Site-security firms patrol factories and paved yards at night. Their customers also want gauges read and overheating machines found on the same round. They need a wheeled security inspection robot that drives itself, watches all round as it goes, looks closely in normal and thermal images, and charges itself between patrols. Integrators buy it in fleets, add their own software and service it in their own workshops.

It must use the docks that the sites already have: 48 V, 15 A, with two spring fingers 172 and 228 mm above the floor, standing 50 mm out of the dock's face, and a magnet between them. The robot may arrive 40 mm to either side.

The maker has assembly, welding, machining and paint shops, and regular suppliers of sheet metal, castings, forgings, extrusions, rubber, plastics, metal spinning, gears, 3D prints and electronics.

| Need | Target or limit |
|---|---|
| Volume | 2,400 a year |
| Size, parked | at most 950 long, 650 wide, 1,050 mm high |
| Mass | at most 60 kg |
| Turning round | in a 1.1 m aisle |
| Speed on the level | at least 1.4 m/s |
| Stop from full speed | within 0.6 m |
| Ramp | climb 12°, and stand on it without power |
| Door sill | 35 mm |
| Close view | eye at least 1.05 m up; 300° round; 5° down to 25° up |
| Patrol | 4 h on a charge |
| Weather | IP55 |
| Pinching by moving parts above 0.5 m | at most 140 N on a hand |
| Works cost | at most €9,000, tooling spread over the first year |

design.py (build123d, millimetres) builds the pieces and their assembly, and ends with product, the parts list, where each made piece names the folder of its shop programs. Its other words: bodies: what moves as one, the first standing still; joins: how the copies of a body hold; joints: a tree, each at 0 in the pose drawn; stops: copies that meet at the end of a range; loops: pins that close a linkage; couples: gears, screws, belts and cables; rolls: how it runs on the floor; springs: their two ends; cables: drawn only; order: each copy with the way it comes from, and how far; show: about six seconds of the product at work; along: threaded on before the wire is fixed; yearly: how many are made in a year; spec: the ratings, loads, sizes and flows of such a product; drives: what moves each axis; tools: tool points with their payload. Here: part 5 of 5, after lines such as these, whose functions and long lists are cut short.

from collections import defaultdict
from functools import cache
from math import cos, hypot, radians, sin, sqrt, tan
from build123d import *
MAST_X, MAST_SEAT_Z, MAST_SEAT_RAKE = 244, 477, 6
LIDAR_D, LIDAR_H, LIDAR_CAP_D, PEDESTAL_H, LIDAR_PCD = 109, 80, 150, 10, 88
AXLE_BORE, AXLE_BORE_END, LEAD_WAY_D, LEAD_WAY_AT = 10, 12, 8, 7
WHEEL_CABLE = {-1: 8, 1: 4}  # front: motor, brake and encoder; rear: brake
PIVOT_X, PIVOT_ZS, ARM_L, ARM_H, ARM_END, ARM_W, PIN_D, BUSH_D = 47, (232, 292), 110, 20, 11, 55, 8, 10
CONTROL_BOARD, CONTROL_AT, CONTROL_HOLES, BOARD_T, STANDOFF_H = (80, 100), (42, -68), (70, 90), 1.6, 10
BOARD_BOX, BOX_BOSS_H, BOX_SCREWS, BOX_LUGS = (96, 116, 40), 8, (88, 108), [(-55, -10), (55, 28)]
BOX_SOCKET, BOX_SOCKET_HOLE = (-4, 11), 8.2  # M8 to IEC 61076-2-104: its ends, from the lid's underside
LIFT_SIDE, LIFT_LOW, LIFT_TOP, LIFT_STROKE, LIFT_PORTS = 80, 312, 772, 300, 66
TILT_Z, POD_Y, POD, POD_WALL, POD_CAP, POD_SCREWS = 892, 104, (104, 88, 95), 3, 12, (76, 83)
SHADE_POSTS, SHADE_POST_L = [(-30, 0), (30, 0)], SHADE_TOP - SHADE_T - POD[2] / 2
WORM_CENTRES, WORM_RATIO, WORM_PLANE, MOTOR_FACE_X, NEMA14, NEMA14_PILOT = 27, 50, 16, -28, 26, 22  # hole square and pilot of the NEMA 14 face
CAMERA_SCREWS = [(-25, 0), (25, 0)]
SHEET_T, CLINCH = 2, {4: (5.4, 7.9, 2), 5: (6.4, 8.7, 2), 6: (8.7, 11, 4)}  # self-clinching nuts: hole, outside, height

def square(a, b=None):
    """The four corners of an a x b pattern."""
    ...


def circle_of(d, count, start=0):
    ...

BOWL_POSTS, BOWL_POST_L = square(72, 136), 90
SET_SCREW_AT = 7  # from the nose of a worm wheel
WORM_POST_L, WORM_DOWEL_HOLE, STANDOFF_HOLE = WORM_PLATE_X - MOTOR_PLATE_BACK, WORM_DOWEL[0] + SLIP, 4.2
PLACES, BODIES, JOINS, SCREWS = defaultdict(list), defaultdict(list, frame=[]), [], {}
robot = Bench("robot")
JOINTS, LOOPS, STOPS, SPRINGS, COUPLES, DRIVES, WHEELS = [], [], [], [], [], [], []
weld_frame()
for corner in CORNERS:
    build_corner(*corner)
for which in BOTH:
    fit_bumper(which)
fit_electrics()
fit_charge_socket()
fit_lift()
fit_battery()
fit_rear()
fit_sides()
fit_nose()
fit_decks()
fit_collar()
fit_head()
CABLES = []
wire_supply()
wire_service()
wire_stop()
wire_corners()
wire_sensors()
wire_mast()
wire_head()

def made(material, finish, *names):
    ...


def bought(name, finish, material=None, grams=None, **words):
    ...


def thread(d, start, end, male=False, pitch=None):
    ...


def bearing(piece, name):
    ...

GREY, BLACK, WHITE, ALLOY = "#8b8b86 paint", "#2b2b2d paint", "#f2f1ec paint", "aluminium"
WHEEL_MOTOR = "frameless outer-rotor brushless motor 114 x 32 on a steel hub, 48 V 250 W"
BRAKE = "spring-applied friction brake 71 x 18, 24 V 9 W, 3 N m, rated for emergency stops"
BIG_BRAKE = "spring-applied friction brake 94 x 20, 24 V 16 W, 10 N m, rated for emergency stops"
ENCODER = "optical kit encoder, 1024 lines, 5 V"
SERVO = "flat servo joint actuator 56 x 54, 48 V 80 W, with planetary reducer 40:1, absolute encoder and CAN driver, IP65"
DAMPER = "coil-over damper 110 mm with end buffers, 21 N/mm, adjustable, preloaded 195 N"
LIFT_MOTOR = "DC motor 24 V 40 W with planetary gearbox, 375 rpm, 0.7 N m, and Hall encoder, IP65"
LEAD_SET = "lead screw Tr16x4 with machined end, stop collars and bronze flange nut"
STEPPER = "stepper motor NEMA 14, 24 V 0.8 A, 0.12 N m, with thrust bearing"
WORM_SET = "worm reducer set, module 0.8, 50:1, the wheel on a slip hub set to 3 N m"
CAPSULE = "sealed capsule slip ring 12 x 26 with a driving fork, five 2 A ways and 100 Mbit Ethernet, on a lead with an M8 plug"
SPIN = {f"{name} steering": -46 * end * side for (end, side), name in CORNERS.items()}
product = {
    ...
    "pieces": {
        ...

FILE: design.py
        **made("stainless steel 303", "stainless steel", "Pan spindle", "Tilt shaft"),
        **made("copper", "nickel", "Charging contact"),
        **made("aluminium 5052-H32", ALLOY, "Electronics tray", "Lidar leg", "Battery lid", "Battery strap", "Collar plate", "Deck rest", "Drop bracket", "Worm plate"),
        **made("aluminium 5052-H32", ALLOY, "Socket bracket"),
        **made("aluminium 5052-H32", WHITE, "Head cover", "Sunshade"),
        **made("aluminium 6061-T6", ALLOY, "Carrier", "Suspension arm", "Mast foot", "Lift bell", "Bearing cup", "Pod hub", "Motor plate"),
        **made("aluminium 6061-T6", BLACK, "Lidar pedestal", "Head plate"),
        **made("aluminium 6063-T6", ALLOY, "Shell bracket", "Guide tube", "Lift tube", "Deck beam"),
        **made("aluminium 6063-T6", WHITE, "Head housing", "Pod"),
        **made("aluminium A380", BLACK, "Wheel drum", "Wheel cover"),
        **made("aluminium A380", WHITE, "Head base"),
        **made("FR4", "green plastic", "Control board", "Head board", "Red light board", "Blue light board"),
        "Tyre": bought("solid rubber tyre 200 x 60 for a 160 x 44 split rim", "black rubber", "rubber NR", 680),
        "Wheel stator": bought(WHEEL_MOTOR, "copper", grams=1150),
        "Wheel rotor": bought(WHEEL_MOTOR, "steel", grams=380),
        "Brake magnet": bought(BRAKE, "blackened steel", grams=360),
        "Brake disc": bought(BRAKE, "steel", grams=30),
        "Rear brake magnet": bought(BIG_BRAKE, "blackened steel", grams=740),
        "Rear brake disc": bought(BIG_BRAKE, "steel", grams=60),
        "Encoder reader": bought(ENCODER, "green plastic", grams=12),
        "Encoder disc": bought(ENCODER, ALLOY, grams=28),
        "Steering servo": bought(SERVO, "black paint", grams=430),
        "Servo output": bought(SERVO, "steel", grams=45),
        "Damper body": bought(DAMPER, "black paint", grams=90),
        "Damper rod": bought(DAMPER, "steel", grams=70),
        "Damper spring": bought(DAMPER, "red paint", "spring steel", 57),
        "Lift motor": bought(LIFT_MOTOR, "steel", grams=680),
        "Lift motor output": bought(LIFT_MOTOR, "steel", grams=40),
        "Lead screw": bought(LEAD_SET, "steel", "steel C45", 480),
        "Lead nut": bought(LEAD_SET, "bronze", "phosphor bronze", 120),
        "Coupling": bought("slit clamp coupling 24 x 30, D-bores 10", ALLOY, grams=32),
        "Stepper": bought(STEPPER, "black paint", grams=120, threads=[thread(3, (u, v, 0), (u, v, -5)) for u, v in square(NEMA14)]),
        "Stepper rotor": bought(STEPPER, "steel", grams=30),
        "Worm": bought(WORM_SET, "steel", grams=36),
        "Worm wheel": bought(WORM_SET, "bronze", grams=115, threads=[thread(4, (15, 0, SET_SCREW_AT), (10, 0, SET_SCREW_AT))]),
        **bearing("Wheel bearing", "BEARING 6003"),  # 6003-2RS, whose lips seal the hub
        **bearing("Kingpin bearing", "angular-contact ball bearing 7004-2RS, 20 x 42 x 12, matched back to back for light preload"),
        **bearing("Lift bearing", "double-row angular-contact ball bearing 3200-2RS, 10 x 30 x 14"),
        **bearing("Head bearing", "double-row angular-contact ball bearing 3804-2RS, 20 x 32 x 10"),
        "Bore circlip 42": bought("circlip DIN 472 42 x 1.75", "blackened steel", "spring steel", flexible=True),
        "Bore circlip 32": bought("inverted circlip JV 32 x 1.2, with no lugs in its bore", "blackened steel", "spring steel", flexible=True),
        "Kingpin nut": bought("ring nut M20x1, 32 x 6, with face holes and a locking patch", "blackened steel", "steel C45", threads=[thread(20, (0, 0, 0), (0, 0, 6), pitch=1)]),
        "Steering stop": bought("hardened dowel pin ISO 8734 6 x 30", "stainless steel", "stainless steel 420"),
        "Stop pin": bought("ISO2338 4x8", "stainless steel", "stainless steel 304"),
        "Pedestal dowel": bought("ISO2338 4x16", "stainless steel", "stainless steel 304"),
        "Worm dowel": bought("ISO2338 6x55", "stainless steel", "stainless steel 304"),
        "Drive pin": bought("ISO2338 3x20", "stainless steel", "stainless steel 304"),
        "Bush": bought("flanged polymer plain bearing 8 x 10 x 10", "dark grey plastic", "PA6", 1),
        "Root bush": bought("flanged polymer plain bearing 10 x 12 x 10", "dark grey plastic", "PA6", 1),
        "Worm bush": bought("flanged polymer plain bearing 6 x 8 x 5", "dark grey plastic", "PA6", 0.3),
        "Pivot sleeve": bought("ground pivot sleeve 6.1 x 10 x 65", "stainless steel", "stainless steel 420"),
        "Axle sleeve": bought("bearing spacer sleeve 17.1 x 22 x 11", "zinc steel", "steel C45"),
        "Axle washer": bought("ISO7089 M16", "zinc steel"),
        "Shoulder screw 55": bought("shoulder screw ISO 7379 8 x 55, M6", "stainless steel", "stainless steel 304", threads=[thread(6, (0, 0, -ARM_W), (0, 0, -ARM_W - 11), True)]),
        "Lock nut M6": bought("ISO7040 M6", "stainless steel"),
        "Lock nut M4": bought("ISO10511 M4", "stainless steel"),
        "Axle nut": bought("ISO10511 M16x1.5", "zinc steel"),
        **{f"Clinch nut M{size}": bought(f"CLINCH M{size}", "zinc steel") for size in CLINCH},
        "Standoff": bought("STANDOFF M3x10", "zinc steel"),
        "Panel screw": bought("TAPPING 3.5x13", "stainless steel"),
        "Clinch stud": bought("STUD M4x12", "zinc steel"),
        "Hatch pin": bought("weld pin ISO 13918 UT 4 x 10", GREY, "mild steel S235"),
        "Rivet nut": bought("knurled blind rivet nut M5, flat head", "zinc steel", "cold-heading steel C10C", threads=[thread(5, (0, 0, -4), (0, 0, -11))]),
        "Washer M4": bought("ISO7089 M4", "nickel", "brass C260"),
        "Contact sleeve": bought("spacer sleeve 4.3 x 6 x 3", "nickel", "brass C360"),
        "Wiper sleeve": bought("spacer sleeve 5.3 x 8 x 4", "nickel", "brass C360"),
        "Cover ring": bought("support washer DIN 988 3 x 6 x 1", "stainless steel", "stainless steel 304"),
        "Magnet": bought("MAGNET 10x3", "nickel"),
        "Lift magnet": bought("MAGNET 8x3", "nickel"),
        "Cable gland": bought("cable gland M16x1.5 with a slit insert, for leads with plugs to 11.5 across, IP66", "black plastic", "PA6", 5,
                              threads=[thread(16, (0, 0, 0), (0, 0, -8), True)]),
        "Bowl post": bought(f"hexagon spacer M4 x {BOWL_POST_L}, female-female", "nickel", "brass C360",
                            threads=[thread(4, (0, 0, 0), (0, 0, 12)), thread(4, (0, 0, BOWL_POST_L), (0, 0, BOWL_POST_L - 12))]),
        **{name: bought(f"hexagon spacer M{d} x {length:g}, male-female", "nickel", "brass C360",
                        threads=[thread(d, (0, 0, 0), (0, 0, -6), True), thread(d, (0, 0, length), (0, 0, length - min(10, length - 4)))])
           for name, d, length in (("Band spacer", 4, 75), ("Worm post", 3, WORM_POST_L), ("Shade post", 3, SHADE_POST_L))},
        **SCREWS,
        "Battery": bought("lithium battery pack 48 V 20 Ah with a BMS that wakes on charge, protection, thermistor and a keyed 50 A socket, IP65", "blue plastic", grams=8000),
        "Wheel drive": bought("two-channel servo drive 48 V, 15 A each and 30 A peak, with CAN, four brake outputs and a 24 V input that feeds them through diodes, IP65", ALLOY, grams=480),
        "Contactor": bought("sealed two-pole DC contactor 48 V 50 A, coil 24 V", "black plastic", grams=190),
        "Main fuse": bought("sealed fuse holder 58 V with a 40 A main fuse, a 7.5 A service fuse and a negative bus", "black plastic", grams=100),
        "Fuse box": bought("sealed fuse box 58 V with five blade fuses", "black plastic", grams=60),
        "Charge relay": bought("sealed two-pole relay 58 V 20 A with a signal contact, coil 48 V 2 W with series diode, suppressor and 0.5 A fuse", "black plastic", grams=45),
        "Steering junction": bought("junction box for 48 V 10 A and CAN, four keyed hybrid sockets, IP67", "black plastic", grams=70),
        "Lamp junction": bought("junction box 24 V 2 A, seven-core trunk and nine keyed sockets, IP67", "black plastic", grams=70),
        "Sensor junction": bought("junction box for 24 V 2 A and CAN, ten keyed sockets, IP67", "black plastic", grams=90),
        "Board box": bought("flanged enclosure 96 x 116 x 40, IP66", "grey plastic", "PC", threads=[
            thread(3, (u, v, top), (u, v, low)) for holes, top, low in ((CONTROL_HOLES, BOX_BOSS_H, 2), (BOX_SCREWS, BOARD_BOX[2], BOARD_BOX[2] - 8)) for u, v in square(*holes)]),
        "Board box lid": bought("enclosure lid 96 x 116 with a foamed-in seal, pierced to order", "grey plastic", "PC"),
        "Box socket": bought("keyed M8 panel socket with a 60 mm pigtail and JST plug, IP67", "nickel", grams=5, threads=[thread(8, (0, 0, 0), (0, 0, BOX_SOCKET[1]), True, 1)]),
        "Box socket nut": bought("panel nut M8x1", "nickel", grams=1, threads=[thread(8, (0, 0, 0), (0, 0, 3), pitch=1)]),
        "Charge socket": bought("keyed finger-safe M16 panel socket, two poles, 60 V 10 A, IP67", "nickel", grams=20, threads=[thread(16, (0, 0, 0), (0, 0, 12), True, 1)]),
        "Charge socket nut": bought("panel nut M16x1", "nickel", grams=3, threads=[thread(16, (0, 0, 0), (0, 0, 3), pitch=1)]),
        "Ethernet switch": bought("three-port 100 Mbit Ethernet switch module with keyed sockets, 24 V 0.5 W", "green plastic", grams=10),
        "Antenna": bought("self-adhesive 4G and Wi-Fi antenna 90 x 18, IP67", "black plastic", grams=12),
        "Home sensor": bought("reflective optical home sensor 3.3 V", "black plastic", grams=1),
        "Dock switch": bought("sealed reed sensor 100 V 0.5 A", "black plastic", grams=4),
        "Breather": bought("sintered breather filter M12x1.5", "bronze", grams=12, threads=[thread(12, (0, 0, 0), (0, 0, -8), True)]),
        "Computer": bought("fanless computer 12 V 40 W, IP65", "dark grey paint", grams=1100),
        "Router": bought("4G and Wi-Fi router with eight-port PoE switch and two antenna sockets, 12 V 18 W with its four cameras, IP65", "dark grey paint", grams=320),
        "Inertial unit": bought("inertial unit, CAN, 24 V 0.5 W, IP65", "orange paint", grams=30),
        "Converter 24 V": bought("potted DC-DC converter 48 V to 24 V, 240 W", ALLOY, grams=260),
        "Converter 12 V": bought("potted DC-DC converter 48 V to 12 V, 120 W", ALLOY, grams=240),
        "Brake converter": bought("potted DC-DC converter 48 V to 24 V, 72 W", ALLOY, grams=90),
        "Safety relay": bought("configurable safety relay 24 V 2 W with three two-channel inputs, muting, a delayed output and signal contacts, IP65", "yellow plastic", grams=160),
        "Night lamp": bought("LED lamp 24 V 5 W, IP65", "white plastic", grams=60),
        "Drop sensor": bought("time-of-flight drop sensor, 4 m, 5 mm beam spreading 2 degrees, CAN, 24 V 0.7 W, IP65", "black plastic", grams=35),
        "Speaker": bought("waterproof active speaker 12 V 10 W", "black plastic", grams=180),
        "Main switch": bought("battery isolator switch 48 V 50 A whose third position closes only a 10 A towing contact, IP65", "red plastic", grams=120),
        "Climate sensor": bought("temperature, humidity and smoke-gas sensor behind a membrane, 24 V 0.5 W, IP65", "white plastic", grams=40),
        "Lidar": bought("16-beam lidar 109 x 80, 12 V 12 W, IP67", "#101014 plastic", grams=870, threads=[thread(4, (u, v, 0), (u, v, 8)) for u, v in circle_of(LIDAR_PCD, 4)]),
        "Stop button": bought("latching stop button 22 mm, two NC contacts, IP65", "stainless steel", grams=90, threads=[thread(22, (0, 0, 0), (0, 0, -42), True, 1)]),
        "Panel nut": bought("panel nut M22x1", "nickel", grams=10, threads=[thread(22, (0, 0, 0), (0, 0, 5), pitch=1)]),
        "Sonar": bought("waterproof ultrasonic sensor, 3 m, 60 degree cone, 24 V 0.3 W", "#c8c8c8 plastic", grams=25),
        "Tail lamp": bought("self-adhesive LED marker lamp 24 V 1 W, IP67", "#d8141e plastic", grams=10),
        "Safety edge": bought("hollow safety switching edge 26 x 30, 25 mm of travel, normally closed, IP65", "black rubber", "rubber EPDM", 130),
        "Bar plug": bought("ribbed end plug for tube 20 x 15 x 2", "black plastic", "LDPE", 1.5),
        "Deck seal": bought("edge seal profile for 2 mm sheet", "black rubber", "rubber EPDM", 30),
        "Seam strip": bought("self-adhesive rubber strip 20 x 2", "black rubber", "rubber EPDM", 20),
        "Collar seal": bought("self-adhesive closed-cell EPDM foam strip 5 x 3", "black rubber", "foam", 2),
        "Blind plug": bought("blind plug for an 8 mm hole", "black rubber", "rubber EPDM", 0.4),
        **{name: bought(f"cable seal, {cable} mm cable in a hole of {hole}", "black rubber", "rubber EPDM", 0.5) for name, hole, cable in (
            ("Cable seal", AXLE_BORE, WHEEL_CABLE[-1]), ("Brake cable seal", AXLE_BORE, WHEEL_CABLE[1]))},
        "Slip ring": bought(CAPSULE, "black plastic", grams=9),
        "Slip ring rotor": bought(CAPSULE, "black plastic", grams=3),
        **{f"{name} O-ring": bought(f"ORING {size}", "black rubber", "rubber EPDM") for name, size in (("Spindle", "21x1.5"), ("Cup", "37x1.5"), ("Hub", "22x1"))},
        "Shaft seal": bought("radial shaft seal 24 x 30 x 4, without spring", "black rubber", "rubber NBR", 2),
        "Grommet": bought("cable grommet for a 32 mm hole", "black rubber", "rubber EPDM", 4),
        "Reed switch": bought("sealed reed limit switch 24 V, IP67", "black plastic", grams=4),
        "Collar camera": bought("wide-angle network camera module, PoE 2 W", "black plastic", grams=35),
        "Collar window": bought("tinted glass disc 15.9 x 2", "#0c0c0e plastic", "glass", 1),
        "Microphone": bought("waterproof microphone capsule 9.9 x 5", "black plastic", grams=1),
        "Pod window": bought("optical window 50 x 2", "#0c0c0e plastic", "glass", 10),
        "Thermal window": bought("germanium window 50 x 2", "#0c0c0e plastic", "glass", 21),
        **{name: bought(kind, "black paint", grams=grams, threads=[thread(4, (u, v, POD_WALL - POD[2] / 2), (u, v, POD_WALL - POD[2] / 2 + 9)) for u, v in CAMERA_SCREWS])
           for name, kind, grams in (("Zoom camera", "25x zoom network camera block, 24 V 5 W", 280), ("Thermal camera", "thermal network camera core 384 x 288, 24 V 3 W", 220))},
    },
    "bodies": BODIES,
    "joins": JOINS,
    "joints": JOINTS,
    "loops": LOOPS,
    "stops": STOPS,
    "springs": SPRINGS,
    "couples": COUPLES,

    "drives": DRIVES,
    # Only the front wheels drive: it climbs slopes of 11 to 15 degrees tail first, at 1 m/s at most, and takes a 40 mm step at 0.6 m/s.
    # All four brake, with 260 N in all, against the 175 N of a 15 degree slope. The sonars' 60 degree cones span the lane from 310 ahead of the bumper
    # to 3 m, against 500 of reaction and braking; it holds 0.3 m/s until it has passed what they or the lidar saw. A touch then takes 24 of the edge's 25 mm:
    # 3 to switch, 9 for relay and drive, and 12 to brake.
    "rolls": {"along": [-1, 0, 0], "wheels": WHEELS},
    "tools": [{"on": "Pod-1", "at": [MAST_X - POD[0] / 2 - POD_CAP, -POD_Y, TILT_Z], "payload_kg": 0}],  # the head carries only its own cameras
    # 48 V, 40 A: battery, main fuse, then main switch and fuse box behind the hatch; the negative bus beside the main fuse takes every return. Five branches:
    #   wheel drive 30 A, steering 10 A, 24 V converter 7.5 A, 12 V converter 5 A, and 15 A from the charging contacts through the charge relay,
    #   whose coil hangs on the contacts' side, in series with the dock switch: the dock's own voltage closes it, however flat the battery,
    #   and it opens as the dock's magnet is left. The control board only reads its signal contact.
    # 48 V, 7.5 A from the service fuse beside the main fuse, in 1.5 mm2: the charge socket behind the hatch, for a 5 A hand charger, and the main switch's
    #   towing contact. That feeds the brake converter, whose 24 V 3 A reach the four brakes (50 W) through the wheel drive's diodes, with drive and contactor dead.
    #   With a flat battery, the hand charger or a spare pack on the socket opens them.
    # 48 V behind the contactor's two poles, 17 A rated and 38 A peak: the wheel drive, and the steering junction, which adds the computer's CAN
    #   and has a hybrid cable to each servo's driver and encoder. Each front wheel hangs on a channel of the wheel drive by an 8 mm hybrid cable
    #   (3 x 1.5 mm2 for the motor, 2 x 0.25 for the brake, 4 x 0.14 for the encoder), each rear brake by two cores.
    # 24 V, 10 A from its converter: safety relay and control board. The board's H-bridge drives the lift motor and reads its encoder and both reed switches.
    #   Its low-side outputs light strips, warning, tail and night lamps through the lamp junction; sonars, drop, climate and inertial sensors are on its CAN bus
    #   through the sensor junction. Behind its 5 A fuse, the stop loop has 3 A, and lamps, sensors and each of the head's two supplies 1 A.
    # The coiled lift cable has nine cores: 24 V 1 A, the drives' 24 V 1 A, their return and CAN for the head board, and two Ethernet pairs from the router
    #   to the head's switch, which has a link to each camera. All nine cross the pan axis by the slip ring.
    #   The head board drives both steppers, reads their home sensors, and feeds cameras and switch.
    # 12 V, 10 A from its converter: computer 40 W, speaker 10 W, lidar 12 W, and router 18 W with the PoE of the collar cameras.
    #   Computer, lidar, head and the four collar cameras each have a port of the router.
    # Stop button: the safety relay cuts the drives' 24 V to lift, pan and tilt, and has the wheel drive brake at once; a second later it drops the contactor,
    #   and the friction brakes close, as they do whenever power fails. Each safety edge has an input of its own and stops the wheels likewise;
    #   from standstill the relay mutes that edge for five seconds, so that the robot backs off at a crawl. The control board reads all three.
    "cables": CABLES,
    "order": robot.steps,
    "show": [
        {"move": {"roll": 500}, "seconds": 1.5},
        {"light": True, "seconds": 0.3},
        {"move": {"lift": LIFT_STROKE, **SPIN}, "seconds": 1.7},
        {"move": {"pan": 120, "tilt": 30}, "seconds": 1.2},
        {"move": {"pan": -90, "tilt": -10}, "seconds": 1.5},
        {"move": {"pan": 0, "tilt": 0, "lift": 0, **dict.fromkeys(SPIN, 0)}, "seconds": 1.3},
    ],
    # IP55 is kept by the cases: head, collar, hubs, units and the control board's box are sealed; the body round them sheds rain and drains below
    "spec": {"size": [822, 523, 954], "grams": 68000, "volts": 48, "ip": 55, "run_hours": 4},
}
